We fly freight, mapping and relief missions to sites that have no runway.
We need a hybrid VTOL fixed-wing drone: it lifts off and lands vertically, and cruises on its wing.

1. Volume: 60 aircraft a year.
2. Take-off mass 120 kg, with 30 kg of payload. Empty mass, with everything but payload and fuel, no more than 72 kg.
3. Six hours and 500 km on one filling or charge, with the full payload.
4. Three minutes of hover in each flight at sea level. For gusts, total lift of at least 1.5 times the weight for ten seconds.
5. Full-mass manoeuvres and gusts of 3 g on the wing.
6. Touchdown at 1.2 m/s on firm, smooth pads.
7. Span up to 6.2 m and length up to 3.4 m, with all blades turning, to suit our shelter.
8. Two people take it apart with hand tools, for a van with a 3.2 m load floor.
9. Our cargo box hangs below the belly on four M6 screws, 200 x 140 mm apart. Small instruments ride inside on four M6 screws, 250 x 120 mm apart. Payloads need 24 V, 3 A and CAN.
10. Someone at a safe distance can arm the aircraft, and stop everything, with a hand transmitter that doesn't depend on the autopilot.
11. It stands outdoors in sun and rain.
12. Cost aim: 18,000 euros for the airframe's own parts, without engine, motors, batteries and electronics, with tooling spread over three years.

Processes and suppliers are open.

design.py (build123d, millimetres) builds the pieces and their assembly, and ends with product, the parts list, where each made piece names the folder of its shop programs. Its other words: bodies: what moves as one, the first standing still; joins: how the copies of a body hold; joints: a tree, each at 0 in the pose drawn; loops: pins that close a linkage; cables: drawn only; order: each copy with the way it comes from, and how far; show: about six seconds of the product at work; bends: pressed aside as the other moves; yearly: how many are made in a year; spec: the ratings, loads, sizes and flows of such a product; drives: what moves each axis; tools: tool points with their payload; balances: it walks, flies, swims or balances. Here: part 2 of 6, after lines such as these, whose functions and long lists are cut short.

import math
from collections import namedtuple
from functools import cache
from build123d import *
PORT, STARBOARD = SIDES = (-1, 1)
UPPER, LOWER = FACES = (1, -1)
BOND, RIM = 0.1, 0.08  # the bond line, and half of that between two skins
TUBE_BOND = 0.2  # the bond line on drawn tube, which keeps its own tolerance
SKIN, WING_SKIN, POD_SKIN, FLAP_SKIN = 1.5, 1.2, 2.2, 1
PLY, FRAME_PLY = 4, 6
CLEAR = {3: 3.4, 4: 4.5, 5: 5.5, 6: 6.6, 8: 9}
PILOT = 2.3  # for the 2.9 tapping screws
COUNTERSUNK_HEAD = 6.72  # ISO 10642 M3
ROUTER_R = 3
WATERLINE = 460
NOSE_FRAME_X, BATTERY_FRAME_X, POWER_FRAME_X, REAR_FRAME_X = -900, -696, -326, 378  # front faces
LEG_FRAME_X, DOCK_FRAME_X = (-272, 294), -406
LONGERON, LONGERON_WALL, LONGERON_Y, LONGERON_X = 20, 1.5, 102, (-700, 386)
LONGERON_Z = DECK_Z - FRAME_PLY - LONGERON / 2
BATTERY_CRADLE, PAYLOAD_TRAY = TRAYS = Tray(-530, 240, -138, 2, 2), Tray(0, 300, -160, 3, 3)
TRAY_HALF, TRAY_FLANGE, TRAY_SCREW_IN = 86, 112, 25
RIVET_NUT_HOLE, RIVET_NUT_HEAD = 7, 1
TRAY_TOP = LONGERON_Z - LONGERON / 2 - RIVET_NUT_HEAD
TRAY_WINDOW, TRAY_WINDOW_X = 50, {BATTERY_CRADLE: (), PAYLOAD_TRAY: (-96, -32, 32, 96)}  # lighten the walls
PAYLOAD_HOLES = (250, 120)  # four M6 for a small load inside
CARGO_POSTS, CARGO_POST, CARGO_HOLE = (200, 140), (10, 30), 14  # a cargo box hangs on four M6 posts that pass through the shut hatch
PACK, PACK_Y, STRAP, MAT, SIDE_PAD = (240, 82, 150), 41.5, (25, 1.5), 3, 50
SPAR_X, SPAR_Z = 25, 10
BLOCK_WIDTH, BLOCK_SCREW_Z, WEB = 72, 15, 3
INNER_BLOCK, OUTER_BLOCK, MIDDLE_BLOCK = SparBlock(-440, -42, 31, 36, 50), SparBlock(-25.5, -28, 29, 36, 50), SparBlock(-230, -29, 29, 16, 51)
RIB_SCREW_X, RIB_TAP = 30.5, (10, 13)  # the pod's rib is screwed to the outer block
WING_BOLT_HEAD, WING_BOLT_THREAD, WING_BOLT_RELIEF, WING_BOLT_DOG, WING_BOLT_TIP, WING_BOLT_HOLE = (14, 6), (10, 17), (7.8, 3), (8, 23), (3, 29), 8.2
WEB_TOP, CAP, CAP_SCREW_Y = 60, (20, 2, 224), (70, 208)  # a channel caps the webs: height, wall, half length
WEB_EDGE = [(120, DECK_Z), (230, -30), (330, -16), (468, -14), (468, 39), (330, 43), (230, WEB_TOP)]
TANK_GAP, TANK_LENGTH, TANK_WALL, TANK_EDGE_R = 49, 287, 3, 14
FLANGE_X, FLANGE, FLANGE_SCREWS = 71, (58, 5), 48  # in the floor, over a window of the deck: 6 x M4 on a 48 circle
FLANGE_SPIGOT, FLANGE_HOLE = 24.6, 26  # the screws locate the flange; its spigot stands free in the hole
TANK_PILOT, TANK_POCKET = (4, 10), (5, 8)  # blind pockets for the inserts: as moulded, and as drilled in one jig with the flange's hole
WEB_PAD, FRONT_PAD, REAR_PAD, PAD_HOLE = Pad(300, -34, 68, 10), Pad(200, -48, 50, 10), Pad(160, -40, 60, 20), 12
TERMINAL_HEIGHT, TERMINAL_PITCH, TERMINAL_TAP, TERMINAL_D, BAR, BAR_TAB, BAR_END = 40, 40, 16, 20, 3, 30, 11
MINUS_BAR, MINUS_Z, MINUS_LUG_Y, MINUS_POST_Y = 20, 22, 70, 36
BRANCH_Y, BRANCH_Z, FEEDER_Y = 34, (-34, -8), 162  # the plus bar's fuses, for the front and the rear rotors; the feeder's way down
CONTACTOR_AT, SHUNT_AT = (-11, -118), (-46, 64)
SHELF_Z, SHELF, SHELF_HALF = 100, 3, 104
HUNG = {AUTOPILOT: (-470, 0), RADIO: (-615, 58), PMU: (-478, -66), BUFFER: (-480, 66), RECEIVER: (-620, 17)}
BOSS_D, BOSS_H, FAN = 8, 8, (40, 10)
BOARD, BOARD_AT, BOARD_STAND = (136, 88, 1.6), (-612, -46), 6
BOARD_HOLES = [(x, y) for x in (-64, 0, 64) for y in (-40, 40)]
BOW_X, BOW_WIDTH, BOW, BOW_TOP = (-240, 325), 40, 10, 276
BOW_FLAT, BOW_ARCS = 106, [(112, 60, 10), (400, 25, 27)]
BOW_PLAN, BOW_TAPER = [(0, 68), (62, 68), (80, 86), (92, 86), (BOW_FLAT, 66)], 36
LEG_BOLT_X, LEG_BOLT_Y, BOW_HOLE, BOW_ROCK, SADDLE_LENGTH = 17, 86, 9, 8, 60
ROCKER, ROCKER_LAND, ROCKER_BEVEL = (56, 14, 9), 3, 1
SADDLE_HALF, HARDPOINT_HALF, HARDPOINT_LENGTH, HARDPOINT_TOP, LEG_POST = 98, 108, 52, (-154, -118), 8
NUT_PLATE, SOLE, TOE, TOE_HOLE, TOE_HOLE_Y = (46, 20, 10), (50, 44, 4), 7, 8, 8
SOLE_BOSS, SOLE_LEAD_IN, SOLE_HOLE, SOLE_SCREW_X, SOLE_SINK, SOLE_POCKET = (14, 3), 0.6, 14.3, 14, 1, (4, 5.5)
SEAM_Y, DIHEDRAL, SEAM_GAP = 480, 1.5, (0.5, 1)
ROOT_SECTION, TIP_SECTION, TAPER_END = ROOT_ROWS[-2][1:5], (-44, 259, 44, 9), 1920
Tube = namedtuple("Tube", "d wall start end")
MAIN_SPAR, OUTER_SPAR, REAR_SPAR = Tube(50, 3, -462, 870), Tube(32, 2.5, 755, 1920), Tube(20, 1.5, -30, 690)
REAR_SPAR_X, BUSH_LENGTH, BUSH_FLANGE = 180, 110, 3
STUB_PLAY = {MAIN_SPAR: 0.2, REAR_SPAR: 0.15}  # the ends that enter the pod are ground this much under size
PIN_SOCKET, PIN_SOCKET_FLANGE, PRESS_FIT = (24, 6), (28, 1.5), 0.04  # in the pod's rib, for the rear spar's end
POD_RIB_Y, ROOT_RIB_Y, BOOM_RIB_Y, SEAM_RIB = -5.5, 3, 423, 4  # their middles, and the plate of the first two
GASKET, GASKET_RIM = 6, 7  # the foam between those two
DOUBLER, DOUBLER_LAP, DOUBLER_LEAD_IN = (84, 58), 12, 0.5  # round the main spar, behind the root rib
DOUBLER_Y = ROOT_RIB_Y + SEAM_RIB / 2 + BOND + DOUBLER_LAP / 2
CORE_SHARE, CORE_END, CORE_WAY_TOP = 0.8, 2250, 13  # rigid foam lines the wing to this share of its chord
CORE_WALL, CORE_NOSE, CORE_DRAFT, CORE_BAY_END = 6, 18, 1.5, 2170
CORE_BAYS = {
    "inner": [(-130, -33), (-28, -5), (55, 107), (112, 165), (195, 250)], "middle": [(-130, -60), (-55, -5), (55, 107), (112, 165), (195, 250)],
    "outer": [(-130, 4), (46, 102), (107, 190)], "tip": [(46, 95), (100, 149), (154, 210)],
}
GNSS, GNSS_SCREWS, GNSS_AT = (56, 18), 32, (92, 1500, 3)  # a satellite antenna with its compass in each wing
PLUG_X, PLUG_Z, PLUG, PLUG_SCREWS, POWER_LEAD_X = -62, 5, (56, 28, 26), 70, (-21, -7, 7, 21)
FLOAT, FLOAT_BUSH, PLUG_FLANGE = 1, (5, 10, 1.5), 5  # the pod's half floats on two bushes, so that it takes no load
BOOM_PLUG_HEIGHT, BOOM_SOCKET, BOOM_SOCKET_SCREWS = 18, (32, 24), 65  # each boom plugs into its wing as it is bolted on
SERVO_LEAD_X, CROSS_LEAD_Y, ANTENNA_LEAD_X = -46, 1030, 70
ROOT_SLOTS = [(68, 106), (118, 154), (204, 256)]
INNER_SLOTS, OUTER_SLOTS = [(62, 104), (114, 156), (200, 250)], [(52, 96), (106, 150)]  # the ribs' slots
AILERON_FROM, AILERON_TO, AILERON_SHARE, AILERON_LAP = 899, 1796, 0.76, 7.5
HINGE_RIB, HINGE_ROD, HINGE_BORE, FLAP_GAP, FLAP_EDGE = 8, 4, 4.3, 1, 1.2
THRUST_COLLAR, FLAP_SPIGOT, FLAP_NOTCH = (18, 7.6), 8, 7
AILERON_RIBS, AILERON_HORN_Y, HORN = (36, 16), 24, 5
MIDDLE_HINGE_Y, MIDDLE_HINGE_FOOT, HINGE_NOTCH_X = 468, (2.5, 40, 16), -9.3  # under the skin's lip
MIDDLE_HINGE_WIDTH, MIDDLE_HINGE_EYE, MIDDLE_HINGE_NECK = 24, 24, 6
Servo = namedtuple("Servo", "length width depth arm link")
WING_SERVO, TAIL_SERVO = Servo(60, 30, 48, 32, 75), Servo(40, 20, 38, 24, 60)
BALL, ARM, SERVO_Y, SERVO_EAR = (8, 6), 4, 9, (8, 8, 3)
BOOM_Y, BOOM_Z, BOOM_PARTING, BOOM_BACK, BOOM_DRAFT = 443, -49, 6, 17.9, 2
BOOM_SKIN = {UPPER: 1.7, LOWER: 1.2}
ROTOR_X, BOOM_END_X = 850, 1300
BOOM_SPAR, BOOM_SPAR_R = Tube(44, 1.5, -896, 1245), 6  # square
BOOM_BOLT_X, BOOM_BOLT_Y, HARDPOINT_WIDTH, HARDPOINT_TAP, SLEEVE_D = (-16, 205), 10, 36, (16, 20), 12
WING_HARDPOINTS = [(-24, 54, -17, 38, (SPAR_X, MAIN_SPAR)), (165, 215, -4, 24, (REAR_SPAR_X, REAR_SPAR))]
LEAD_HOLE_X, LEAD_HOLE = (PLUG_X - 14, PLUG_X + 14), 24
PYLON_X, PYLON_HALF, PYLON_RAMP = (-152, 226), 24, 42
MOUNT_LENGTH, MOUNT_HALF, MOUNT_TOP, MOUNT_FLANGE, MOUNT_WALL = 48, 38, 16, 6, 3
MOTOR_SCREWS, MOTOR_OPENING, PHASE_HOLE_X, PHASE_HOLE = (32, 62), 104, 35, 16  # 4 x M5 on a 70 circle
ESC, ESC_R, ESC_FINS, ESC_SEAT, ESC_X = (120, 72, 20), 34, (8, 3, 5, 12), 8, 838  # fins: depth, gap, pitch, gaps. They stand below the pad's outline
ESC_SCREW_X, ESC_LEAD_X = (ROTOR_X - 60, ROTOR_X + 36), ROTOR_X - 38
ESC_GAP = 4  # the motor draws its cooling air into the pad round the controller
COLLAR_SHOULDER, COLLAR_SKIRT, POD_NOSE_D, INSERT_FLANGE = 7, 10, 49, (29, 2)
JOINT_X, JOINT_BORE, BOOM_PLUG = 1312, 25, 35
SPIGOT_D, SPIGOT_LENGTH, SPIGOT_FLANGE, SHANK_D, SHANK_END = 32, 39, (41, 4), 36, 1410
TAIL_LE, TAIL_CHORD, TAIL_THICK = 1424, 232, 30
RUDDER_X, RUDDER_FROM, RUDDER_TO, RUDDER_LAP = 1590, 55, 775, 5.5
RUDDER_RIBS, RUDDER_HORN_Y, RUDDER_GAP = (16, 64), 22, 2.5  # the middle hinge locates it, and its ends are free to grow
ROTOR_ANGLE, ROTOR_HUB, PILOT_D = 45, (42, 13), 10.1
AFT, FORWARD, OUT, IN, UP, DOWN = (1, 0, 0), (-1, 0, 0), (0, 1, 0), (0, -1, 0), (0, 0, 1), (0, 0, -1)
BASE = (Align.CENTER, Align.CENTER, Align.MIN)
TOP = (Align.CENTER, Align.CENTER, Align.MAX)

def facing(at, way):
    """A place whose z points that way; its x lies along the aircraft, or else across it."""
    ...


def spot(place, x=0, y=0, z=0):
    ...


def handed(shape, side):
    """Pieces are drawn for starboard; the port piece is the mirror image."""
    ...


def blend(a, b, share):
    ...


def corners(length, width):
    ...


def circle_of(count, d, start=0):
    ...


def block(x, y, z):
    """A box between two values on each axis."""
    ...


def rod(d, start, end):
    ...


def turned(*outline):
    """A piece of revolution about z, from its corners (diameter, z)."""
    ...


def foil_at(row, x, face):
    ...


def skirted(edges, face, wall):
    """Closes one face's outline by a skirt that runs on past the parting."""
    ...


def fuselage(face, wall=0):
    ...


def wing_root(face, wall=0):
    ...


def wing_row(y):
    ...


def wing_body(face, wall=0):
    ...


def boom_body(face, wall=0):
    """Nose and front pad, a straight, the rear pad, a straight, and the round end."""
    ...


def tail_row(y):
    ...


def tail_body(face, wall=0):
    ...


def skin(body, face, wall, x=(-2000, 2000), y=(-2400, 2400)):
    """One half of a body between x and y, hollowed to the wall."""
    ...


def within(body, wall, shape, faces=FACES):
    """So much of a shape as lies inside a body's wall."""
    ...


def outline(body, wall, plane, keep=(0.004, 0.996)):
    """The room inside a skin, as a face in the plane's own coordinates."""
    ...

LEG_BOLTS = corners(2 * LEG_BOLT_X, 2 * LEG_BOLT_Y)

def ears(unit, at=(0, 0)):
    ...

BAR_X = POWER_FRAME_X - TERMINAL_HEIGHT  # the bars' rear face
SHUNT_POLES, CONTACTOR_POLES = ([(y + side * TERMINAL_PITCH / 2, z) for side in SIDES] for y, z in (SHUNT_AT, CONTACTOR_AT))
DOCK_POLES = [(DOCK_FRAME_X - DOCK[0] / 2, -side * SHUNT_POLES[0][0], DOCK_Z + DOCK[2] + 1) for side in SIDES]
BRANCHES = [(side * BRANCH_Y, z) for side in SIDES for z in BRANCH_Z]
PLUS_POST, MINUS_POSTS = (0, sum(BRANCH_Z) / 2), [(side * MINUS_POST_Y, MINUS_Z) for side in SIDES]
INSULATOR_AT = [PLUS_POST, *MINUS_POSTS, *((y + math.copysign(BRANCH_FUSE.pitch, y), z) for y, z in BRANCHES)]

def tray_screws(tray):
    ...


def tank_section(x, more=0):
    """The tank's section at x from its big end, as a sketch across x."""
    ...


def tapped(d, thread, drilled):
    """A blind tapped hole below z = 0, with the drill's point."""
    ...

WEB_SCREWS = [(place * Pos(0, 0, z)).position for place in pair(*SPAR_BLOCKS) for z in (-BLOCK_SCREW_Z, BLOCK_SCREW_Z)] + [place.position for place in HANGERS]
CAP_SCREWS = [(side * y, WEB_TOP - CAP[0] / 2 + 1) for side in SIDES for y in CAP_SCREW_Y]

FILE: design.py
def make_spar_web():
    with BuildPart() as web:
        with BuildSketch() as shape:
            Polygon(*WEB_EDGE, *[(-y, z) for y, z in WEB_EDGE[::-1]], align=None)
            fillet(shape.vertices(), 8)
            with Locations([(p.Y, p.Z - WATERLINE) for p in WEB_SCREWS] + CAP_SCREWS):
                Circle(CLEAR[5] / 2, mode=Mode.SUBTRACT)
            for y, d in ((110, 44), (180, 36)):
                with Locations((y, 6), (-y, 6)):
                    Circle(d / 2, mode=Mode.SUBTRACT)
        extrude(amount=WEB)
    return web.part


def make_spar_cap():
    """A channel along x, bonded and screwed between the webs' upper edges, which lift puts in compression."""
    height, wall, half = CAP
    with BuildPart() as cap:
        add(block((-half, half), (-BLOCK_WIDTH / 2, BLOCK_WIDTH / 2), (0, height)))
        add(block((-half, half), (wall - BLOCK_WIDTH / 2, BLOCK_WIDTH / 2 - wall), (wall, height)), mode=Mode.SUBTRACT)
        add([rod(CLEAR[5], (x, -BLOCK_WIDTH, z - WEB_TOP + height), (x, BLOCK_WIDTH, z - WEB_TOP + height)) for x, z in CAP_SCREWS], mode=Mode.SUBTRACT)
    return cap.part


def tank_body(wall=0):
    with BuildPart() as body:
        loft([tank_section(wall, -wall), tank_section(TANK_LENGTH - wall, -wall)], ruled=True)
        fillet([e for end in (0, -1) for e in body.faces().sort_by(Axis.X)[end].edges()], TANK_EDGE_R - wall)
    return body.part


FLANGE_BOLTS = circle_of(6, FLANGE_SCREWS, 30)


def tank_form(wall=0):
    """Pins in the mould's floor leave blind pilot holes, and the wall grows over each as a boss: no screw reaches the fuel."""
    d, depth = TANK_PILOT
    with BuildPart() as form:
        add(tank_body(wall))
        with Locations((FLANGE_X, 0)), Locations(FLANGE_BOLTS):
            Cylinder(d / 2 + wall, depth + wall, align=BASE, mode=Mode.SUBTRACT)
        if wall:
            fillet([e for e in form.edges().filter_by(GeomType.CIRCLE) if abs(e.radius - d / 2 - wall) < 0.01 and e.center().Z > depth], wall)
    return form.part


def make_tank():
    """Seamless. Its one opening is in the floor, where flange, hoses and level sensor are reached through the payload hatch."""
    d, depth = TANK_POCKET
    pocket = turned((0, 0), (d, 0), (d, depth), (0, depth + 0.3 * d))
    with BuildPart() as tank:
        add(tank_form())
        add(tank_form(TANK_WALL), mode=Mode.SUBTRACT)
        add(rod(FLANGE_HOLE, (FLANGE_X, 0, -1), (FLANGE_X, 0, TANK_WALL + 1)), mode=Mode.SUBTRACT)
        with Locations((FLANGE_X, 0)), Locations(FLANGE_BOLTS):
            add(pocket, mode=Mode.SUBTRACT)
    return tank.part


def make_tank_pad(pad):
    """Flat, like a frame, with a hole round each screw head under it."""
    heads = {WEB_PAD: [(p.Y, p.Z - WATERLINE) for p in WEB_SCREWS] + CAP_SCREWS, FRONT_PAD: INSULATOR_AT, REAR_PAD: []}[pad]
    with BuildPart() as foam:
        with BuildSketch():
            with Locations((0, (pad.low + pad.high) / 2)):
                RectangleRounded(pad.width, pad.high - pad.low, 10)
            for y, z in heads:
                if abs(y) < pad.width / 2 and z > pad.low:
                    with Locations((y, z)):
                        Circle(PAD_HOLE / 2, mode=Mode.SUBTRACT)
        extrude(amount=pad.thick)
    return foam.part


def tray_floor_holes(tray):
    """x, y and d of the holes in a tray's floor. A key reaches the wing bolts through the payload tray, either way round."""
    if tray == BATTERY_CRADLE:
        return [(x, side * PACK_Y, 30) for x in (-62, 0, 62) for side in SIDES]
    return [(x, y, 30) for x, y in corners(2 * SPAR_X, 2 * (SEAM_Y + INNER_BLOCK.y))] + [(x, y, CLEAR[6]) for x, y in corners(*PAYLOAD_HOLES) + corners(*CARGO_POSTS)]


def make_tray(tray):
    """A hat section that hangs from the longerons."""
    t, r, half = tray.sheet, tray.bend_r, TRAY_HALF
    side = [(half + t, tray.floor - t), (half + t, TRAY_TOP - t), (TRAY_FLANGE, TRAY_TOP - t), (TRAY_FLANGE, TRAY_TOP), (half, TRAY_TOP), (half, tray.floor)]
    with BuildPart() as hat:
        with BuildSketch(Plane.YZ) as section:
            Polygon(*side, *[(-y, z) for y, z in side[::-1]], align=None)
            for k, radius in ((0, r + t), (1, r), (4, r + t), (5, r)):
                fillet([v for v in section.vertices() if math.dist((abs(v.X), v.Y), side[k]) < 0.01], radius)
        extrude(amount=tray.length / 2, both=True)
        for x, y, d in tray_floor_holes(tray):
            add(rod(d, (x, y, tray.floor + 1), (x, y, tray.floor - 3)), mode=Mode.SUBTRACT)
        for x in TRAY_WINDOW_X[tray]:
            add(rod(TRAY_WINDOW, *((x, way * TRAY_FLANGE, (tray.floor + TRAY_TOP - t) / 2) for way in SIDES)), mode=Mode.SUBTRACT)
        with Locations([(x - tray.x, y, TRAY_TOP) for x, y in tray_screws(tray)]):
            Cylinder(CLEAR[5] / 2, 6, mode=Mode.SUBTRACT)
    return hat.part


def make_battery_mat():
    with BuildPart() as mat:
        with BuildSketch():
            RectangleRounded(BATTERY_CRADLE.length, 2 * (TRAY_HALF - BATTERY_CRADLE.bend_r), 4)
            for x, y, d in tray_floor_holes(BATTERY_CRADLE):
                with Locations((x, y)):
                    Circle(d / 2, mode=Mode.SUBTRACT)
        extrude(amount=MAT)
    return mat.part


def make_battery_pad():
    with BuildPart() as pad:
        with BuildSketch():
            RectangleRounded(BATTERY_CRADLE.length, SIDE_PAD, 4)
        extrude(amount=MAT)
    return pad.part


BOARD_SCREWS = [(BOARD_AT[0] + x, BOARD_AT[1] + y) for x, y in BOARD_HOLES]
HUNG_SCREWS = [ear for unit, at in HUNG.items() for ear in ears(unit, at)]


def make_shelf():
    front, rear = BATTERY_FRAME_X + FRAME_PLY, POWER_FRAME_X
    with BuildPart() as shelf:
        add(block((front, rear), (-SHELF_HALF, SHELF_HALF), (0, SHELF + BOSS_H)))
        with BuildSketch(Plane.XY.offset(SHELF)):
            with Locations(((front + rear) / 2, 0)), GridLocations((rear - front - 2) / 4, SHELF_HALF - 1, 4, 2):
                RectangleRounded((rear - front - 2) / 4 - 2, SHELF_HALF - 3, 4)
        extrude(amount=BOSS_H, mode=Mode.SUBTRACT)
        with Locations(HUNG_SCREWS + BOARD_SCREWS):
            Cylinder(BOSS_D / 2, SHELF + BOSS_H, align=BASE)
        with Locations(BOARD_SCREWS):
            Cylinder(BOSS_D / 2 - 0.5, BOARD_STAND, align=TOP)
        with Locations(HUNG_SCREWS + BOARD_SCREWS):
            Cylinder(PILOT / 2, 40, mode=Mode.SUBTRACT)
    return shelf.part


def make_power_board():
    with BuildPart() as board:
        with BuildSketch():
            RectangleRounded(*BOARD[:2], 3)
            with Locations(BOARD_HOLES):
                Circle(1.6, mode=Mode.SUBTRACT)
        extrude(amount=BOARD[2])
    return board.part

def bus_bar(plate, pole, holes):
    """A plate (y, z, width, height) with M6 holes, and a tab that reaches to an M8 terminal."""
    y, z, *size = plate
    with BuildPart() as bar:
        with BuildSketch() as shape:
            with Locations((y, z)):
                Rectangle(*size)
            end = pole[1] + math.copysign(BAR_END, pole[1] - z)
            with Locations((pole[0], (z + end) / 2)):
                Rectangle(BAR_TAB, abs(end - z))
            fillet(shape.vertices(), 3)
            with Locations(holes):
                Circle(CLEAR[6] / 2, mode=Mode.SUBTRACT)
            with Locations(pole):
                Circle(CLEAR[8] / 2, mode=Mode.SUBTRACT)
        extrude(amount=BAR)
    return bar.part


def make_plus_bar():
    """From the contactor to the four branch fuses, each on a screw of its own."""
    width, height = BAR_TAB - 2 * CONTACTOR_POLES[0][0], BRANCH_Z[1] - BRANCH_Z[0] + MINUS_BAR
    return bus_bar((*PLUS_POST, width, height), CONTACTOR_POLES[0], [PLUS_POST, *BRANCHES])


def make_minus_bar():
    """From the current sensor to a pair of lugs at each end."""
    return bus_bar((0, MINUS_Z, 2 * MINUS_LUG_Y + MINUS_BAR, MINUS_BAR), SHUNT_POLES[1], [*MINUS_POSTS, *((side * MINUS_LUG_Y, MINUS_Z) for side in SIDES)])


MINUS_STRAP = (BAR_X - DOCK_POLES[0][0], SHUNT_AT[1] - DOCK_POLES[0][2])  # aft and up, from the dock's terminal to the sensor's


def make_minus_strap():
    aft, up = MINUS_STRAP
    with BuildPart() as strap:
        with BuildSketch(Plane.XZ) as section:
            Polygon((-BAR_END, 0), (aft, 0), (aft, up + BAR_END), (aft - BAR, up + BAR_END), (aft - BAR, BAR), (-BAR_END, BAR), align=None)
            for corner, radius in (((aft, 0), 2 * BAR), ((aft - BAR, BAR), BAR)):
                fillet([v for v in section.vertices() if math.dist((v.X, v.Y), corner) < 0.01], radius)
        extrude(amount=BAR_TAB / 2, both=True)
        add([rod(CLEAR[8], (0, 0, 0), (0, 0, BAR)), rod(CLEAR[8], (aft, 0, up), (aft - BAR, 0, up))], mode=Mode.SUBTRACT)
    return strap.part


# ---------------------------------------------------------------- landing gear


def bow_line(out):
    """Half a bow, seen along x, at a distance outside its inner face."""
    with BuildLine() as line:
        last = Line((0, BOW_TOP - BOW + out), (BOW_FLAT, BOW_TOP - BOW + out))
        for radius, angle, straight in BOW_ARCS:
            arc = JernArc(last @ 1, last % 1, radius + out, -angle)
            last = Line(arc @ 1, arc @ 1 + (arc % 1) * straight)
    return line.wire(), last


def bow_top():
    """The flat top seen from above, with x along the bow."""
    edge = [(y, width / 2) for y, width in BOW_PLAN]
    with BuildSketch() as top:
        Polygon(*[(x, -y) for x, y in edge], *edge[::-1], align=None)
        mirror(about=Plane.YZ)
    return top.sketch


def make_bow():
    (inner, inner_end), (outer, outer_end), radius = bow_line(0), bow_line(BOW), BOW_ARCS[0][0] + BOW / 2
    with BuildSketch(Plane.YZ) as profile:
        with BuildLine():
            add([inner, outer])
            Line(inner_end @ 1, outer_end @ 1)
            mirror(about=Plane.YZ)
        make_face()
    arc_centre = Pos(0, BOW_FLAT, BOW_TOP - BOW / 2 - radius)
    ends = [arc_centre * Rot(90 - turn, 0, 0) * Pos(0, radius) * Rectangle(width, 3 * BOW) for turn, width in ((0, BOW_PLAN[-1][1]), (BOW_TAPER, BOW_WIDTH))]
    shoulder = extrude(profile.sketch, BOW_PLAN[-1][1], both=True) & loft(ends, ruled=True)
    with BuildPart() as bow:
        extrude(profile.sketch, BOW_WIDTH / 2, both=True)
        extrude(Pos(0, 0, BOW_TOP) * Rot(0, 0, 90) * bow_top(), BOW, dir=DOWN)
        add([handed(shoulder, side) for side in SIDES])
        with Locations([(x, y, BOW_TOP) for x, y in LEG_BOLTS]):
            Cylinder(BOW_HOLE / 2, 4 * BOW, mode=Mode.SUBTRACT)
    return bow.part


def rocker_section():
    """The land lies at 0, and the bolts' heads bear on the face below it."""
    _, width, height = ROCKER
    side = [(width / 2, -height), (width / 2, -ROCKER_BEVEL), (ROCKER_LAND / 2, 0)]
    return [*side, *((-y, z) for y, z in side[::-1])]


def make_rocker():
    with BuildPart() as bar:
        with BuildSketch(Plane.YZ):
            Polygon(*rocker_section(), align=None)
        extrude(amount=ROCKER[0] / 2, both=True)
        with GridLocations(2 * LEG_BOLT_X, 1, 2, 1):
            Cylinder(CLEAR[6] / 2, 4 * ROCKER[2], mode=Mode.SUBTRACT)
    return bar.part


BOW_END = bow_line(BOW / 2)[1]
FOOT_Y = (BOW_END @ 1).X
SOLE_Y = FOOT_Y + SOLE[0] / 2 - BOW
SOLE_SCREWS = [(side * SOLE_SCREW_X, 0) for side in SIDES]
SOLE_COUNTERSINK = COUNTERSUNK_HEAD + 2 * SOLE_SINK


def sole_outline(hole):
    """A peg or a cord through the toe's hole ties the aircraft down."""
    with BuildSketch() as shape:
        RectangleRounded(SOLE[1], SOLE[0], 3)
        with Locations((0, TOE_HOLE_Y)):
            Circle(hole / 2, mode=Mode.SUBTRACT)
    return shape.sketch


def make_foot():
    """A shoe on the bow's end, with the toe outward; a bend so tight would crack the bow."""
    socket = facing((0, FOOT_Y, (BOW_END @ 1).Y), (0, -(BOW_END % 1).X, -(BOW_END % 1).Y))
    with BuildPart() as foot:
        with BuildSketch(Plane.XY.offset(SOLE[2])):
            with Locations((0, SOLE_Y)):
                add(sole_outline(TOE_HOLE))
        extrude(amount=TOE)
        with Locations((0, SOLE_Y, SOLE[2])):
            with Locations((0, TOE_HOLE_Y)):
                Cylinder(SOLE_BOSS[0] / 2, SOLE_BOSS[1], align=TOP)
                chamfer(foot.edges().sort_by(Axis.Z)[0], SOLE_LEAD_IN)
                Cylinder(TOE_HOLE / 2, SOLE_BOSS[1], align=TOP, mode=Mode.SUBTRACT)
            with Locations(SOLE_SCREWS):
                Cylinder(SOLE_POCKET[0] / 2, SOLE_POCKET[1], align=BASE, mode=Mode.SUBTRACT)
        with Locations(socket * Pos(0, 0, -4)):
            Box(BOW_WIDTH + 3.6, BOW + 4, 28, align=BASE)
        with Locations(socket):
            Box(BOW_WIDTH + 2 * BOND, BOW + 2 * BOND, 30, align=BASE, mode=Mode.SUBTRACT)
    return foot.part


def make_sole():
    with BuildPart() as sole:
        extrude(sole_outline(SOLE_HOLE), SOLE[2])
        with Locations([facing((x, y, 0), DOWN) for x, y in SOLE_SCREWS]):
            CounterSinkHole(CLEAR[3] / 2, SOLE_COUNTERSINK / 2, SOLE[2], 90)
    return sole.part


def make_saddle(k):
    """Fills the room between a bow and the belly, and falls away outside the bolts for the bow to rock."""
    low, rise = BOW_TOP - WATERLINE, (SADDLE_HALF - LEG_BOLT_Y) * math.tan(math.radians(BOW_ROCK))
    side = [(LEG_BOLT_Y, low), (SADDLE_HALF, low + rise), (SADDLE_HALF, low + 90)]
    with BuildPart() as saddle:
        with BuildSketch(Plane.YZ.offset(BOW_X[k])):
            Polygon(*side, *[(-y, z) for y, z in side[::-1]], align=None)
            if k:
                with Locations((0, low + 13)):
                    SlotOverall(130, 16, mode=Mode.SUBTRACT)
        extrude(amount=SADDLE_LENGTH / 2, both=True)
        with Locations((BOW_X[k], 0, low)), Locations(LEG_BOLTS):
            Cylinder(CLEAR[6] / 2, 200, mode=Mode.SUBTRACT)
        add(fuselage(LOWER, -BOND), mode=Mode.SUBTRACT)
    return saddle.part


def make_leg_hardpoint(k):
    """A pad on the belly, with a post at each end that forks round a longeron: between them they take the leg's drag."""
    front, under, fork = LEG_FRAME_X[k] + FRAME_PLY, LONGERON_Z - LONGERON / 2 - BOND, LONGERON / 2 + TUBE_BOND
    x = (front + 3, front + HARDPOINT_LENGTH)
    with BuildPart() as pad:
        add(block((front, x[1]), (-HARDPOINT_HALF, HARDPOINT_HALF), (-200, HARDPOINT_TOP[k])))
        for side in SIDES:
            add(block(x, (side * (HARDPOINT_HALF - LEG_POST), side * HARDPOINT_HALF), (HARDPOINT_TOP[k] - 1, under)))
            add(block(x, (side * (LONGERON_Y - fork - 3), side * (LONGERON_Y + fork + 3)), (under - 5, under + 16)))
            add(block(x, (side * (LONGERON_Y - fork), side * (LONGERON_Y + fork)), (under, under + 16)), mode=Mode.SUBTRACT)
        add(fuselage(LOWER, POD_SKIN + BOND), mode=Mode.INTERSECT)
        with BuildSketch(Plane.XY.offset(HARDPOINT_TOP[k])):
            with Locations((front + HARDPOINT_LENGTH / 2, 0)):
                RectangleRounded(HARDPOINT_LENGTH - 10, 2 * LEG_BOLT_Y - 40, 6)
        extrude(amount=-14, mode=Mode.SUBTRACT)
        with Locations((BOW_X[k], 0, -150)), Locations(LEG_BOLTS):
            Cylinder(CLEAR[6] / 2, 100, mode=Mode.SUBTRACT)
    return pad.part


def make_nut_plate():
    """Bonded on a hardpoint, so that a bow comes off from outside."""
    with BuildPart() as plate:
        with BuildSketch():
            RectangleRounded(*NUT_PLATE[:2], 6)
            with GridLocations(2 * LEG_BOLT_X, 1, 2, 1):
                Circle(3, mode=Mode.SUBTRACT)
        extrude(amount=NUT_PLATE[2])
    return plate.part


# ---------------------------------------------------------------- control surfaces

# A flap lies along y from 0 on its hinge. nose and chord: at either end; droop: how far its chord hangs below the frame's x.
Flap = namedtuple("Flap", "length nose chord droop")


def aileron_section(y):
    """The hinge point at y, the nose radius there, and the way to the trailing edge."""
    row = wing_row(y)
    x = row[1] + AILERON_SHARE * (row[2] - row[1])
    top, bottom = (foil_at(row, x, face) for face in FACES)
    hinge = Vector(x, y, (top + bottom) / 2)
    return hinge, (top - bottom) / 2 - 0.3, Vector(row[2], y, 0) - hinge


HINGES, NOSES, CHORDS = zip(aileron_section(AILERON_FROM), aileron_section(AILERON_TO))
HINGE_WAY = (HINGES[1] - HINGES[0]).normalized()
AILERON = Flap((HINGES[1] - HINGES[0]).length, NOSES, tuple(c.length for c in CHORDS), math.degrees(math.atan2(-CHORDS[0].Z, CHORDS[0].X)))
AILERON_HINGE = Plane(HINGES[0], HINGE_WAY.cross(Vector(UP)), HINGE_WAY.cross(Vector(UP)).cross(HINGE_WAY)).location
AILERON_PLAN = Pos(HINGES[0].X, HINGES[0].Y, 0) * Rot(0, 0, math.degrees(math.atan2(-HINGE_WAY.X, HINGE_WAY.Y)))
AILERON_LINK = AILERON_HINGE * Pos(0, AILERON_HORN_Y, 0)
RUDDER = Flap(RUDDER_TO - RUDDER_FROM - 2 * RUDDER_GAP, (foil_at(tail_row(0), RUDDER_X, UPPER) - 0.3,) * 2, (TAIL_LE + TAIL_CHORD - RUDDER_X,) * 2, 0)
RUDDER_HINGE = Pos(RUDDER_X, RUDDER_FROM + RUDDER_GAP, 0)
RUDDER_MIDDLE = (RUDDER_FROM + RUDDER_TO) / 2
RUDDER_LINK = Pos(RUDDER_X, RUDDER_MIDDLE + RUDDER_HORN_Y, 0)
AILERON_SKIN = (AILERON_RIBS[0] + BOND, AILERON.length - AILERON_RIBS[1] - BOND)
AILERON_SPAR = Tube(18, 1, 20, round(AILERON.length) - 12)  # round the hinge rod
AILERON_SPAR_SEAT = rod(AILERON_SPAR.d + 2 * BOND, (0, AILERON_SPAR.start - BOND, 0), (0, AILERON_SPAR.end + BOND, 0))
RUDDER_SKIN = (RUDDER_RIBS[0] + BOND, (RUDDER.length - RUDDER_RIBS[1]) / 2 - BOND)


def flap_edges(flap, y, face, wall):
    nose, chord = blend(*zip(flap.nose, flap.chord), y / flap.length)
    on_nose = [Vector(-math.cos(t) * (nose - wall), y, face * math.sin(t) * (nose - wall)) for t in map(math.radians, (0, 50, 98))]
    return [Edge.make_three_point_arc(*on_nose), Edge.make_line(on_nose[-1], Vector(chord - wall, y, face * (FLAP_EDGE - wall)))]


def flap_body(flap):
    def body(face, wall=0):
        return Solid.make_loft([skirted(flap_edges(flap, y, face, wall), face, wall) for y in (-30, flap.length + 30)], True)

    return body


def hinge_notch():
    with BuildSketch() as notch:
        with Locations((HINGE_NOTCH_X, MIDDLE_HINGE_Y)):
            RectangleRounded(20, MIDDLE_HINGE_WIDTH + 2 * ROUTER_R + 1, ROUTER_R + 0.5, align=(Align.MAX, Align.CENTER))
    return notch.sketch


def make_flap_skin(flap, face, span):
    with BuildPart() as shell:
        add(skin(flap_body(flap), face, FLAP_SKIN, y=span))
        if flap == AILERON:
            extrude(hinge_notch(), 30, both=True, mode=Mode.SUBTRACT)
    return shell.part


def make_flap_rib(flap, span, spigots, notch, horn=None, side=STARBOARD):
    """A flush rib over span, with spigots into the skins, a notch for the hinge and, at horn = (y, length), the horn."""
    start, end = span
    body, grip = flap_body(flap), FLAP_SPIGOT
    with BuildPart() as rib:
        add(within(body, 0, block((-30, 120), span, (-30, 30))))
        for way in spigots:
            edge = end if way > 0 else start
            add(within(body, FLAP_SKIN + BOND, block((-30, 0.8 * flap.chord[1]), (edge - way, edge + way * grip), (-30, 30))))
        add(block((-30, THRUST_COLLAR[0] / 2 + 1), notch, (-30, 30)), mode=Mode.SUBTRACT)
        if horn:
            y, length = horn
            eye = (length * math.sin(math.radians(flap.droop)), -length * math.cos(math.radians(flap.droop)))
            with BuildSketch(Plane.XZ.offset(-y - BALL[1] / 2)):
                Polygon((3, -4), (eye[0] - 4, eye[1]), (eye[0] + 4, eye[1]), (28, -4), align=None)
                with Locations(eye):
                    Circle(4.5)
                    Circle(CLEAR[3] / 2, mode=Mode.SUBTRACT)
            extrude(amount=-HORN)
        add(rod(HINGE_BORE, (0, start - 20, 0), (0, end + 20, 0)), mode=Mode.SUBTRACT)
        if flap == AILERON:
            add(AILERON_SPAR_SEAT, mode=Mode.SUBTRACT)
    return handed(rib.part, side)


def make_aileron_horn_rib(side):
    return make_flap_rib(AILERON, (0, AILERON_RIBS[0]), [1], (-1, FLAP_NOTCH), (AILERON_HORN_Y, WING_SERVO.arm), side)


def make_aileron_tip_rib(side):
    return make_flap_rib(AILERON, (AILERON.length - AILERON_RIBS[1], AILERON.length), [-1], (AILERON.length - FLAP_NOTCH, AILERON.length + 1), None, side)


def make_aileron_middle_rib():
    start = round((AILERON.length - FLAP_SPIGOT) / 2)
    with BuildPart() as rib:
        add(within(flap_body(AILERON), FLAP_SKIN + BOND, block((-30, 0.8 * AILERON.chord[1]), (start, start + FLAP_SPIGOT), (-30, 30))))
        add(AILERON_SPAR_SEAT, mode=Mode.SUBTRACT)
    return rib.part


def make_rudder_end_rib():
    return make_flap_rib(RUDDER, (0, RUDDER_RIBS[0]), [1], (-1, FLAP_NOTCH))


def make_rudder_horn_rib(side):
    middle, half = RUDDER.length / 2, RUDDER_RIBS[1] / 2
    notch = (middle - HINGE_RIB / 2 - 0.5, middle + HINGE_RIB / 2 + 0.5)
    return make_flap_rib(RUDDER, (middle - half, middle + half), SIDES, notch, (middle + RUDDER_HORN_Y, TAIL_SERVO.arm), side)


def make_thrust_collar():
    d, length = THRUST_COLLAR
    return turned((HINGE_BORE, 0), (d - 1, 0), (d, 0.5), (d, length - 0.5), (d - 1, length), (HINGE_BORE, length))


AILERON_ROD = Tube(HINGE_ROD, None, -FLAP_GAP - HINGE_RIB, round(AILERON.length) + FLAP_GAP + HINGE_RIB)
RUDDER_ROD = Tube(HINGE_ROD, None, -25, RUDDER.length + 40)


def make_tube(tube):
    """A length of round tube or rod along y."""
    with BuildPart() as stock:
        with BuildSketch(Plane.XZ.offset(-tube.start)):
            Circle(tube.d / 2)
            if tube.wall:
                Circle(tube.d / 2 - tube.wall, mode=Mode.SUBTRACT)
        extrude(amount=tube.start - tube.end)
        if tube in STUB_PLAY:
            with BuildSketch(Plane.XZ):
                Circle(tube.d)
                Circle((tube.d - STUB_PLAY[tube]) / 2, mode=Mode.SUBTRACT)
            extrude(amount=-tube.start, mode=Mode.SUBTRACT)
    return stock.part


def make_main_spar():
    with BuildPart() as spar:
        add(make_tube(MAIN_SPAR))
        add(rod(WING_BOLT_HOLE, (0, INNER_BLOCK.y, -MAIN_SPAR.d), (0, INNER_BLOCK.y, 0)), mode=Mode.SUBTRACT)
    return spar.part


# Servo bays. Their frame lies on the hinge, in the plane of the push rod.
Bay = namedtuple("Bay", "servo body skin place row")
WING_BAY, TAIL_BAY = Bay(WING_SERVO, wing_body, WING_SKIN, AILERON_LINK, wing_row), Bay(TAIL_SERVO, tail_body, SKIN, RUDDER_LINK, tail_row)
ANTENNA_ROOM = Servo(44, 20, 53, 0, -12)  # the antenna lies on a tray like a servo's
ANTENNA_BAY, ANTENNA_Y = Bay(ANTENNA_ROOM, wing_body, WING_SKIN, Pos(*GNSS_AT), wing_row), 35
LEDGE = 11


def case_x(servo):
    return (-servo.link - servo.length + servo.width / 2, -servo.link + servo.width / 2)


def bay_box(servo, more=0):
    front, rear = case_x(servo)
    return (front - SERVO_EAR[0] - 1 - more, rear + SERVO_EAR[0] + 1 + more), (-1 - LEDGE - more, SERVO_Y + servo.depth + 3 + LEDGE + more)


def bay_window(bay, place, more=0):
    (x0, x1), (y0, y1) = bay_box(bay.servo, more)
    with BuildSketch() as window:
        with Locations(place * Pos((x0 + x1) / 2, (y0 + y1) / 2)):
            RectangleRounded(x1 - x0, y1 - y0, ROUTER_R + 1 + more)
    return window.sketch


def sunk_heads(bay, spots):
    """Where screw heads lie, just under the skin's surface."""
    places = [(spot(bay.place, x, y), x, y) for x, y in spots]
    return [Vector(x, y, foil_at(bay.row(p.Y), p.X, LOWER) - p.Z + 0.4) for p, x, y in places]


def bay_screws(bay):
    (x0, x1), (y0, y1) = bay_box(bay.servo, -LEDGE / 2 - 0.5)
    return sunk_heads(bay, [(x, y) for x in (x0 + 2, x1 - 2) for y in (y0, y1)])


ANTENNA_SCREWS = sunk_heads(ANTENNA_BAY, [(side * GNSS_SCREWS / 2, ANTENNA_Y) for side in SIDES])


def ear_screws(servo):
    front, rear = case_x(servo)
    return [(x, SERVO_Y + SERVO_EAR[1], side * servo.width / 4) for x in (front - SERVO_EAR[0] / 2, rear + SERVO_EAR[0] / 2) for side in SIDES]


def servo_posts(servo, low):
    """Two posts behind the servo's ears, from low up to the case's top, with their pilot holes."""
    (front, rear), y = case_x(servo), SERVO_Y + SERVO_EAR[1] + SERVO_EAR[2]
    with BuildPart() as posts:
        add([block((x + way * 0.3, x + way * (SERVO_EAR[0] + 0.5)), (y, y + 11), (low, servo.width / 2)) for x, way in ((front, -1), (rear, 1))])
        add([rod(PILOT, (x, y, z), (x, y + 11, z)) for x, _, z in ear_screws(servo)], mode=Mode.SUBTRACT)
    return posts.part


def make_servo_tray(bay, side):
    servo, floor = bay.servo, -bay.servo.width / 2
    with BuildPart() as tray:
        extrude(bay_window(bay, Pos(), -0.3).moved(Pos(0, 0, floor)), -20)
        add(bay.body(LOWER).moved(bay.place.inverse()), mode=Mode.INTERSECT)
        if servo.arm:
            add(servo_posts(servo, floor - 1))
            swing = 1.15 * servo.arm
            add(block((-servo.link - swing / 2, -servo.link + swing / 2), (BALL[1] / 2 - 1, BALL[1] / 2 + ARM + 1), (-40, 0)), mode=Mode.SUBTRACT)
        with Locations(bay_screws(bay) + ANTENNA_SCREWS * (bay == ANTENNA_BAY)):
            add([turned((0, -3), (7, -3), (7, -0.14), (CLEAR[3], 1.66), (CLEAR[3], 12), (0, 12))], mode=Mode.SUBTRACT)
    return handed(tray.part, side)


def make_servo_frame(bay, side):
    servo, floor = bay.servo, -bay.servo.width / 2
    (x0, x1), (y0, y1) = bay_box(servo)
    with BuildPart() as rim:
        extrude(bay_window(bay, Pos(), 5).moved(Pos(0, 0, floor + 7)), -25)
        add(bay.body(LOWER, bay.skin + BOND).moved(bay.place.inverse()), mode=Mode.INTERSECT)
        extrude(bay_window(bay, Pos()).moved(Pos(0, 0, floor)), -25, mode=Mode.SUBTRACT)
        add(block((x0, x1), (y0 + LEDGE, y1 - LEDGE), (floor - 1, 20)), mode=Mode.SUBTRACT)
        with Locations([(p.X, p.Y, floor) for p in bay_screws(bay)]):
            Cylinder(2, 20, mode=Mode.SUBTRACT)
    return handed(rim.part, side)


# ---------------------------------------------------------------- outer wing

LEAD_HOLES = [(x, LEAD_HOLE) for x in LEAD_HOLE_X]
BOOM_BOLTS = [(x, side * BOOM_BOLT_Y) for x in BOOM_BOLT_X for side in SIDES]
COVE = [-nose - 2 for nose in AILERON.nose]  # the rear face of the web before the aileron


def boom_holes(y):
    """The holes for a boom's bolts and its plug, in each skin that they pass."""
    with BuildSketch() as holes:
        with Locations([(x, y + aside) for x, aside in BOOM_BOLTS]):
            Circle(SLEEVE_D / 2 + 1)
        with Locations((PLUG_X, y)):
            RectangleRounded(PLUG[0] + 4, PLUG[1] + 4, ROUTER_R + 1)
    return holes.sketch


def wing_windows(face):
    with BuildSketch() as windows:
        with Locations(AILERON_PLAN * Pos(60 - AILERON_LAP, AILERON.length / 2)):
            RectangleRounded(120, AILERON.length + 2 * FLAP_GAP, ROUTER_R)
        if face == LOWER:
            add([bay_window(WING_BAY, AILERON_PLAN * Pos(0, AILERON_HORN_Y)), bay_window(ANTENNA_BAY, Pos(*GNSS_AT[:2])), boom_holes(BOOM_Y)])
    return windows.sketch


def make_wing_skin(face, side):
    with BuildPart() as shell:
        add(skin(wing_body, face, WING_SKIN, y=(SEAM_GAP[1], 2400)))
        extrude(wing_windows(face), 60, both=True, mode=Mode.SUBTRACT)
    return handed(shell.part, side)


def lightening(row, *spans):
    """A slot along the camber line for each span of x, leaving flanges of 8."""
    with BuildSketch() as slots:
        for front, rear in spans:
            (top, bottom), x = ((min if face == UPPER else max)(foil_at(row, x, face) for x in (front + 10, rear - 10)) for face in FACES), (front + rear) / 2
            with Locations((x, round((top + bottom) / 2))):
                SlotOverall(rear - front, min(round(top - bottom) - 2 * 9, rear - front - 1))
    return slots.sketch


def rib_sketch(shape, holes):
    """A rib's outline less its round holes (x, z, d)."""
    with BuildSketch() as rib:
        add(shape)
        for x, z, d in holes:
            with Locations((x, z)):
                Circle(d / 2, mode=Mode.SUBTRACT)
    return rib.sketch


SPAR_HOLES = [(x, SPAR_Z, spar.d + 2 * TUBE_BOND) for x, spar in ((SPAR_X, MAIN_SPAR), (REAR_SPAR_X, REAR_SPAR))]
PLUG_HOLES, BOOM_SOCKET_HOLES = ([(PLUG_X + side * pitch / 2, PLUG_Z, CLEAR[3]) for side in SIDES] for pitch in (PLUG_SCREWS, BOOM_SOCKET_SCREWS))
RIB_SCREWS = [(SPAR_X + side * RIB_SCREW_X, SPAR_Z, CLEAR[5]) for side in SIDES]


def seam_rib(shape, holes, play, slots=()):
    """A rib beside the seam, with the connector's window."""
    with BuildPart() as rib:
        with BuildSketch(Plane.XZ):
            add(rib_sketch(shape, holes + PLUG_HOLES))
            with Locations((PLUG_X, PLUG_Z)):
                RectangleRounded(PLUG[0] + 2 * play, PLUG[1] + 2 * play, 3, mode=Mode.SUBTRACT)
            if slots:
                add(lightening(wing_row(ROOT_RIB_Y), *slots), mode=Mode.SUBTRACT)
        extrude(amount=SEAM_RIB / 2, both=True)
    return rib.part


def make_pod_rib():
    """Takes the wing's twist from the pin's socket to the outer spar block."""
    section = outline(wing_root, POD_SKIN + BOND, Plane.XZ.offset(-SEAM_Y - POD_RIB_Y - SEAM_RIB / 2 - 1), (0.004, 0.92))
    holes = [(SPAR_X, SPAR_Z, MAIN_SPAR.d + 1), (REAR_SPAR_X, SPAR_Z, PIN_SOCKET[0]), *RIB_SCREWS]
    return seam_rib(Pos(0, -POD_RIB_Y * math.sin(math.radians(DIHEDRAL))) * section, holes, FLOAT + 0.2)


def make_root_rib():
    return seam_rib(outline(wing_body, WING_SKIN + BOND, Plane.XZ.offset(-ROOT_RIB_Y - SEAM_RIB / 2), (0.004, 0.92)), SPAR_HOLES, 0.2, ROOT_SLOTS)


def make_root_doubler():
    """Bonded on the main spar and to the root rib's face: it leads the boom's twist from the spar into the rib, and so to the rear pin."""
    bore = MAIN_SPAR.d / 2 + TUBE_BOND
    with BuildPart() as doubler:
        with BuildSketch(Plane.XZ):
            SlotOverall(*DOUBLER)
            Circle(bore, mode=Mode.SUBTRACT)
        extrude(amount=DOUBLER_LAP / 2, both=True)
        chamfer(doubler.edges().filter_by(GeomType.CIRCLE).group_by(SortBy.RADIUS)[0], DOUBLER_LEAD_IN)
    return doubler.part


def make_pin_socket():
    """Pressed into a reamed seat in the pod's rib, whose outer face lies at z = 0. Its bore is centred on the rib, so the load doesn't tilt it."""
    (d, length), (flange, thick), bore = PIN_SOCKET, PIN_SOCKET_FLANGE, REAR_SPAR.d
    seat = [(d + PRESS_FIT, 0), (d + PRESS_FIT, 0.5 - length), (d + PRESS_FIT - 1, -length)]
    return turned((bore, thick - 1), (bore + 2, thick), (flange, thick), (flange, 0), *seat, (bore, -length))


def make_seam_gasket():
    """A rim that is bonded to the root rib, and squeezed by a quarter against the pod's: about 200 N."""
    rims = [outline(wing_body, POD_SKIN + 0.4 + more, Plane.XZ.offset(-ROOT_RIB_Y), (0.004, end)) for more, end in ((0, 0.88), (GASKET_RIM, 0.865))]
    with BuildPart() as gasket:
        with BuildSketch(Plane.XZ):
            add(rims[0])
            add(rims[1], mode=Mode.SUBTRACT)
            for x, d in ((SPAR_X, MAIN_SPAR.d), (REAR_SPAR_X, PIN_SOCKET_FLANGE[0])):
                with Locations((x, SPAR_Z)):
                    Circle(d / 2 + 0.5, mode=Mode.SUBTRACT)
        extrude(amount=GASKET)
    return gasket.part


def make_boom_rib():
    """Ties the spars together beside the boom's hardpoints, and carries the boom's socket."""
    with BuildPart() as rib:
        with BuildSketch(Plane.XZ):
            add(rib_sketch(outline(wing_body, WING_SKIN + BOND, Plane.XZ.offset(-BOOM_RIB_Y - PLY / 2), (0.004, 0.92)), SPAR_HOLES + BOOM_SOCKET_HOLES))
            add(lightening(wing_row(BOOM_RIB_Y), *INNER_SLOTS), mode=Mode.SUBTRACT)
            with Locations((PLUG_X, PLUG_Z + 2)):
                RectangleRounded(PLUG[0] - 2, 14, 4, mode=Mode.SUBTRACT)
        extrude(amount=PLY / 2, both=True)
    return rib.part


HINGE_RIB_Y = (-FLAP_GAP - HINGE_RIB / 2, AILERON.length + FLAP_GAP + HINGE_RIB / 2)

def make_hinge_rib(k):
    """Closes an end of the aileron's opening, square to the hinge rod that it carries; its origin lies on the rod."""
    place = AILERON_HINGE * Pos(0, HINGE_RIB_Y[k])
    at, outer_face = place.position, Plane(place * Pos(0, HINGE_RIB / 2) * Rot(90, 0, 0))
    shape = outline(wing_body, WING_SKIN + BOND, outer_face, (0.004, 0.92))
    with BuildPart() as rib:
        with BuildSketch(Plane.XZ):
            add(rib_sketch(shape, [((SPAR_X - at.X) / HINGE_WAY.Y, SPAR_Z - at.Z, OUTER_SPAR.d + 2 * TUBE_BOND), (0, 0, HINGE_ROD + 2 * BOND)]))
            slots = lightening(wing_row(at.Y), *OUTER_SLOTS, *[(SERVO_LEAD_X - 14, 0)] * (k == 0))
            add(slots.moved(Pos(-at.X, -at.Z)), mode=Mode.SUBTRACT)
        extrude(amount=HINGE_RIB / 2, both=True)
    return rib.part


def make_aileron_web():
    """A tapered strip between the skins, before the aileron; x runs along the hinge and y up."""
    ends = (-FLAP_GAP, AILERON.length + FLAP_GAP)
    edges = {}
    for face in FACES:
        for y in ends:
            spots = [(AILERON_HINGE * Pos(x, y)).position for x in (COVE[0], COVE[0] - PLY)]
            edges[face, y] = face * (min(face * (foil_at(wing_row(p.Y), p.X, face) - p.Z) for p in spots) - WING_SKIN - BOND)
    with BuildPart() as web:
        with BuildSketch():
            Polygon(*[(y, edges[LOWER, y]) for y in ends], *[(y, edges[UPPER, y]) for y in ends[::-1]], align=None)
        extrude(amount=PLY / 2, both=True)
    return web.part


def make_middle_hinge():
    """An eye round the aileron's spar, on a foot that is bonded to the web: the aileron bends with the wing."""
    (thick, length, height), web = MIDDLE_HINGE_FOOT, COVE[0] + BOND
    with BuildPart() as eye:
        with BuildSketch(Plane.XZ):
            Circle(MIDDLE_HINGE_EYE / 2)
            Rectangle(-web, MIDDLE_HINGE_NECK, align=(Align.MAX, Align.CENTER))
            Circle(AILERON_SPAR.d / 2 + TUBE_BOND, mode=Mode.SUBTRACT)
        extrude(amount=MIDDLE_HINGE_WIDTH / 2, both=True)
        add(block((web, web + thick), (-length / 2, length / 2), (-height / 2, height / 2)))
    return eye.part


# The cores back both skins against buckling, bed the spars, and give the seam at the leading edge its glue face.
CORES = tuple(CORE_BAYS)


def core_plan(core):
    """A core's corners from above: from rib to rib, and back to the aileron's web or to its share of the chord."""
    def rear(y):
        _, nose, tail, *_ = wing_row(min(y, TAPER_END))
        return (nose + CORE_SHARE * (tail - nose), y)

    def square(y, x=8):
        """Along a hinge rib, from before the leading edge back to x."""
        return [tuple(spot(AILERON_PLAN, at, y))[:2] for at in (-400, x)]

    def straight(y):
        return [(-200, y), rear(y)]

    gap, web = 2 * BOND, COVE[0] - PLY - BOND
    near, far = {
        "inner": (straight(ROOT_RIB_Y + SEAM_RIB / 2 + BOND), straight(BOOM_RIB_Y - PLY / 2 - BOND)),
        "middle": (straight(BOOM_Y + HARDPOINT_WIDTH / 2 + BOND), square(-FLAP_GAP - HINGE_RIB - gap)),
        "outer": (square(gap - FLAP_GAP, web), square(AILERON.length + FLAP_GAP - gap, web)),
        "tip": (square(AILERON.length + FLAP_GAP + HINGE_RIB + gap), straight(CORE_END)),
    }[core]
    return [*near, *far[::-1]]


@cache
def core_blank(core):
    prism = Solid.extrude(Face(Wire.make_polygon([(x, y, -60) for x, y in core_plan(core)])), (0, 0, 120))
    upper, lower = (within(wing_body, WING_SKIN + BOND, prism, [face]) for face in FACES)
    return upper.fuse(lower, tol=0.01)


def channel(x, width, y, top):
    """A round-topped way along y, open downward."""
    with BuildPart() as way:
        with BuildSketch(Plane.XZ.offset(-y[0])):
            with Locations((x, top)):
                Rectangle(width, top + 50, align=(Align.CENTER, Align.MAX))
            fillet(vertices().group_by(Axis.Y)[-1], min(width / 2 - 0.01, 25))
        extrude(amount=y[0] - y[1])
    return way.part


def spar_channel(x, spar, y):
    return channel(x, spar.d + 2 * BOND, y, SPAR_Z + spar.d / 2 + BOND)


def bay_pocket(bay):
    """Room for a bay's frame, and over it for what its tray carries."""
    (x0, x1), (y0, y1) = bay_box(bay.servo)
    half = bay.servo.width / 2
    place = AILERON_PLAN * Pos(0, AILERON_HORN_Y, HINGES[0].Z) if bay == WING_BAY else bay.place
    return [block((x0 - 6, x1 + 6), (y0 - 6, y1 + 6), (-50, 9 - half)).moved(place), block((x0, x1), (y0 + LEDGE, y1 - LEDGE), (-50, half + 1)).moved(place)]


def core_bays(core):
    """Open downward, and drawn in by the mould's draft."""
    (near_x, near_y), (far_x, far_y) = core_plan(core)[1:3]
    ends = [(near_x, near_y - 15), (far_x, min(far_y + 15, CORE_BAY_END))]
    with BuildPart() as bays:
        with BuildSketch(Plane.XY.offset(-35)):
            for front, rear in CORE_BAYS[core]:
                nose_side = [(max(front, wing_row(y)[1] + CORE_NOSE), y) for _, y in ends]
                Polygon(*[(min(rear, x - CORE_WALL), y) for x, y in ends], *nose_side[::-1], align=None)
        extrude(amount=85, taper=CORE_DRAFT)
    under_roof = wing_body(UPPER, WING_SKIN + BOND).moved(Pos(0, 0, -CORE_WALL)) + block((-200, 400), (0, 2400), (-40, -CORE_WALL - 1))
    return (bays.part & under_roof).solids()


def core_ways(core):
    """What else the mould's lower half leaves open in a core: ways for spars and leads, pockets, and slots where a roof would be too thin."""
    inboard = (0, AILERON_FROM + 20)
    if core == "inner":
        ears_x = (-200, PLUG_X + PLUG_SCREWS / 2 + 8)
        plugs = [block(ears_x, y, (-50, 50)) for y in ((0, ROOT_RIB_Y + PLUG[2] + 14), (BOOM_RIB_Y - 8, BOOM_Y))]
        doubler = block((ears_x[0], SPAR_X + DOUBLER[0] / 2 + 1), (0, DOUBLER_Y + DOUBLER_LAP / 2 + 1), (-50, 50))
        return [spar_channel(SPAR_X, MAIN_SPAR, inboard), spar_channel(REAR_SPAR_X, REAR_SPAR, inboard), *plugs, doubler]
    if core == "middle":
        end = MAIN_SPAR.end + BUSH_FLANGE + 1
        spars = [spar_channel(SPAR_X, MAIN_SPAR, (0, end)), spar_channel(SPAR_X, OUTER_SPAR, inboard), spar_channel(REAR_SPAR_X, REAR_SPAR, inboard)]
        return [*spars, block((SPAR_X - 12, SPAR_X + 12), (600, end), (0, 50))]
    ways = [spar_channel(SPAR_X, OUTER_SPAR, (MAIN_SPAR.end, OUTER_SPAR.end + 1)), block((SPAR_X - 11, SPAR_X + 11), (1450, OUTER_SPAR.end + 1), (0, 50))]
    if core == "outer":
        ways += [block((-10, 120), (CROSS_LEAD_Y - 16, CROSS_LEAD_Y + 12), (-50, CORE_WAY_TOP)), *bay_pocket(WING_BAY), *bay_pocket(ANTENNA_BAY)]
    return ways


def make_core(core, side):
    with BuildPart() as foam:
        add(core_blank(core))
        add(core_bays(core), mode=Mode.SUBTRACT)
        add(core_ways(core), mode=Mode.SUBTRACT)
    return handed(foam.part, side)


BUSH = (OUTER_SPAR.d + 2 * TUBE_BOND, MAIN_SPAR.d - 2 * (MAIN_SPAR.wall + TUBE_BOND), MAIN_SPAR.d - 2)  # bore, seat, flange


def make_spar_bush():
    bore, seat, flange = BUSH
    return turned((bore + 1, BUSH_FLANGE), (flange, BUSH_FLANGE), (flange, 0), (seat, 0), (seat, 1 - BUSH_LENGTH), (seat - 2, -BUSH_LENGTH), (bore, -BUSH_LENGTH), (bore, BUSH_FLANGE - 0.5))


def make_wing_hardpoint(k):
    front, rear, bottom, top, (x, spar) = WING_HARDPOINTS[k]
    with BuildPart() as clamp:
        with BuildSketch(Plane.XZ) as section:
            Polygon((front, bottom), (rear, bottom), (rear, top), (front, top), align=None)
            chamfer(section.vertices().group_by(Axis.Y)[-1], (12, 4)[k])
            with Locations((x, SPAR_Z)):
                Circle(spar.d / 2 + TUBE_BOND, mode=Mode.SUBTRACT)
        extrude(amount=HARDPOINT_WIDTH / 2, both=True)
        chamfer(clamp.edges().filter_by(GeomType.CIRCLE), 0.5)
        with Locations([facing((BOOM_BOLT_X[k], side * BOOM_BOLT_Y, bottom), DOWN) for side in SIDES]):
            add([tapped(6, *HARDPOINT_TAP)], mode=Mode.SUBTRACT)
    return clamp.part


# ---------------------------------------------------------------- booms

HALF_SPAR = BOOM_SPAR.d / 2


def boom_windows(face):
    with BuildSketch() as windows:
        if face == UPPER:
            add(boom_holes(0))
            with Locations((-ROTOR_X, 0), (ROTOR_X, 0)):
                Circle(MOTOR_OPENING / 2)
        else:
            with Locations(BOOM_BOLTS):
                Circle(SLEEVE_D / 2 + 1)
            with Locations((-ESC_X, 0), (ESC_X, 0)):
                RectangleRounded(ESC[0] + 2 * ESC_GAP, ESC[1] + 2 * ESC_GAP, ESC_R + ESC_GAP)  # with the controller off, a key reaches the motor's screws
    return windows.sketch


def make_boom_skin(face):
    with BuildPart() as shell:
        add(skin(boom_body, face, BOOM_SKIN[face], (-2000, BOOM_END_X)))
        extrude(boom_windows(face), 60, both=True, mode=Mode.SUBTRACT)
    return shell.part


ESC_SCREWS = [side * x for side in SIDES for x in ESC_SCREW_X]
# Holes in one wall of the boom's spar: x, y, d, face. The sleeves go in from above, and fill their holes in the wall that lift compresses.
BOOM_SPAR_HOLES = [
    *((x, y, d, face) for x, y in BOOM_BOLTS for d, face in ((SLEEVE_D, UPPER), (CLEAR[6], LOWER))),
    *((x, 0, d, UPPER) for x, d in LEAD_HOLES),
    *((side * (ROTOR_X - PHASE_HOLE_X), 0, PHASE_HOLE, UPPER) for side in SIDES),
    *((side * ESC_LEAD_X, 0, LEAD_HOLE, LOWER) for side in SIDES),
    *((x, 0, RIVET_NUT_HOLE, LOWER) for x in ESC_SCREWS),
]


def make_boom_spar():
    """A closed section from end to end."""
    with BuildPart() as tube:
        with BuildSketch(Plane.YZ.offset(BOOM_SPAR.start)):
            RectangleRounded(BOOM_SPAR.d, BOOM_SPAR.d, BOOM_SPAR_R)
            RectangleRounded(*[BOOM_SPAR.d - 2 * BOOM_SPAR.wall] * 2, BOOM_SPAR_R - BOOM_SPAR.wall, mode=Mode.SUBTRACT)
        extrude(amount=BOOM_SPAR.end - BOOM_SPAR.start)
        add([rod(d, (x, y, 0), (x, y, face * BOOM_SPAR.d)) for x, y, d, face in BOOM_SPAR_HOLES], mode=Mode.SUBTRACT)
    return tube.part


SLEEVE_LENGTH = BOOM_SPAR.d - BOOM_SPAR.wall
SPACER_LENGTH = [bottom - BOOM_Z - HALF_SPAR for _, _, bottom, *_ in WING_HARDPOINTS]


def make_sleeve(length):
    d = SLEEVE_D - BOND
    return turned((CLEAR[6], 0), (d, 0), (d, length - 0.5), (d - 1, length), (CLEAR[6], length))


def make_pylon(side):
    """In the wing's frame, between the boom's back and the wing's underside."""
    (front, rear), low = PYLON_X, BOOM_Z + HALF_SPAR - 4
    with BuildPart() as pylon:
        with BuildSketch(Plane.XZ.offset(-BOOM_Y)):
            Polygon((front, low), (rear, low), (rear, -2), (front + PYLON_RAMP, -2), (front, low + 8), align=None)
        extrude(amount=PYLON_HALF, both=True)
        with BuildSketch(Plane.XY.offset(low)):
            with Locations(((front + rear) / 2, BOOM_Y)):
                RectangleRounded(rear - front, 2 * PYLON_HALF - 1, 14)
            with Locations([(x, BOOM_Y + y) for x, y in BOOM_BOLTS]):
                Circle(SLEEVE_D / 2 + BOND / 2, mode=Mode.SUBTRACT)
            with Locations((PLUG_X, BOOM_Y)):
                Rectangle(PLUG[0] + 2 * BOND, PLUG[1] + 2 * BOND, mode=Mode.SUBTRACT)
        extrude(amount=40, mode=Mode.INTERSECT)
        add([wing_body(LOWER, -BOND), boom_body(UPPER, -BOND).moved(Pos(0, BOOM_Y, BOOM_Z + BOOM_PARTING))], mode=Mode.SUBTRACT)
    return handed(pylon.part, side)


def make_motor_mount():
    """Cradles the boom's spar from below; the motor's feet stand on its flanges, inside the pad."""
    half = HALF_SPAR + MOUNT_WALL
    with BuildPart() as mount:
        with BuildSketch(Plane.YZ) as section:
            side = [(half, -half), (half, MOUNT_TOP - MOUNT_FLANGE), (MOUNT_HALF, MOUNT_TOP - MOUNT_FLANGE), (MOUNT_HALF, MOUNT_TOP)]
            Polygon(*side, *[(-y, z) for y, z in side[::-1]], align=None)
            fillet(section.vertices().group_by(Axis.Y)[0], BOOM_SPAR_R + MOUNT_WALL)
            fillet([v for v in section.vertices() if math.dist((abs(v.X), v.Y), side[1]) < 0.01], 5.5)
            RectangleRounded(*[BOOM_SPAR.d + 2 * TUBE_BOND] * 2, BOOM_SPAR_R + TUBE_BOND, mode=Mode.SUBTRACT)
        extrude(amount=MOUNT_LENGTH / 2, both=True)
        with Locations([(x, y, MOUNT_TOP) for x, y in corners(*MOTOR_SCREWS)]):
            Cylinder(CLEAR[5] / 2, 4 * MOUNT_FLANGE, mode=Mode.SUBTRACT)
            with Locations((0, 0, -MOUNT_FLANGE)):
                Cylinder(5, 10, align=TOP, mode=Mode.SUBTRACT)  # spot face
    return mount.part


def make_clamp_plate(size, screws):
    d, thickness = size
    with BuildPart() as plate:
        add(turned((PILOT_D, 0), (d, 0), (d, thickness - 1), (d - 2, thickness), (PILOT_D, thickness)))
        with Locations(screws):
            Cylinder(CLEAR[5] / 2, 20, mode=Mode.SUBTRACT)
    return plate.part


PLUG_SIDE, PLUG_R = BOOM_SPAR.d - 2 * BOOM_SPAR.wall - 2 * TUBE_BOND, BOOM_SPAR_R - BOOM_SPAR.wall
BOOM_END_LENGTH, SOCKET_DEPTH = JOINT_X - BOOM_SPAR.end, SPIGOT_LENGTH + 2 * INSERT_FLANGE[1] + 1
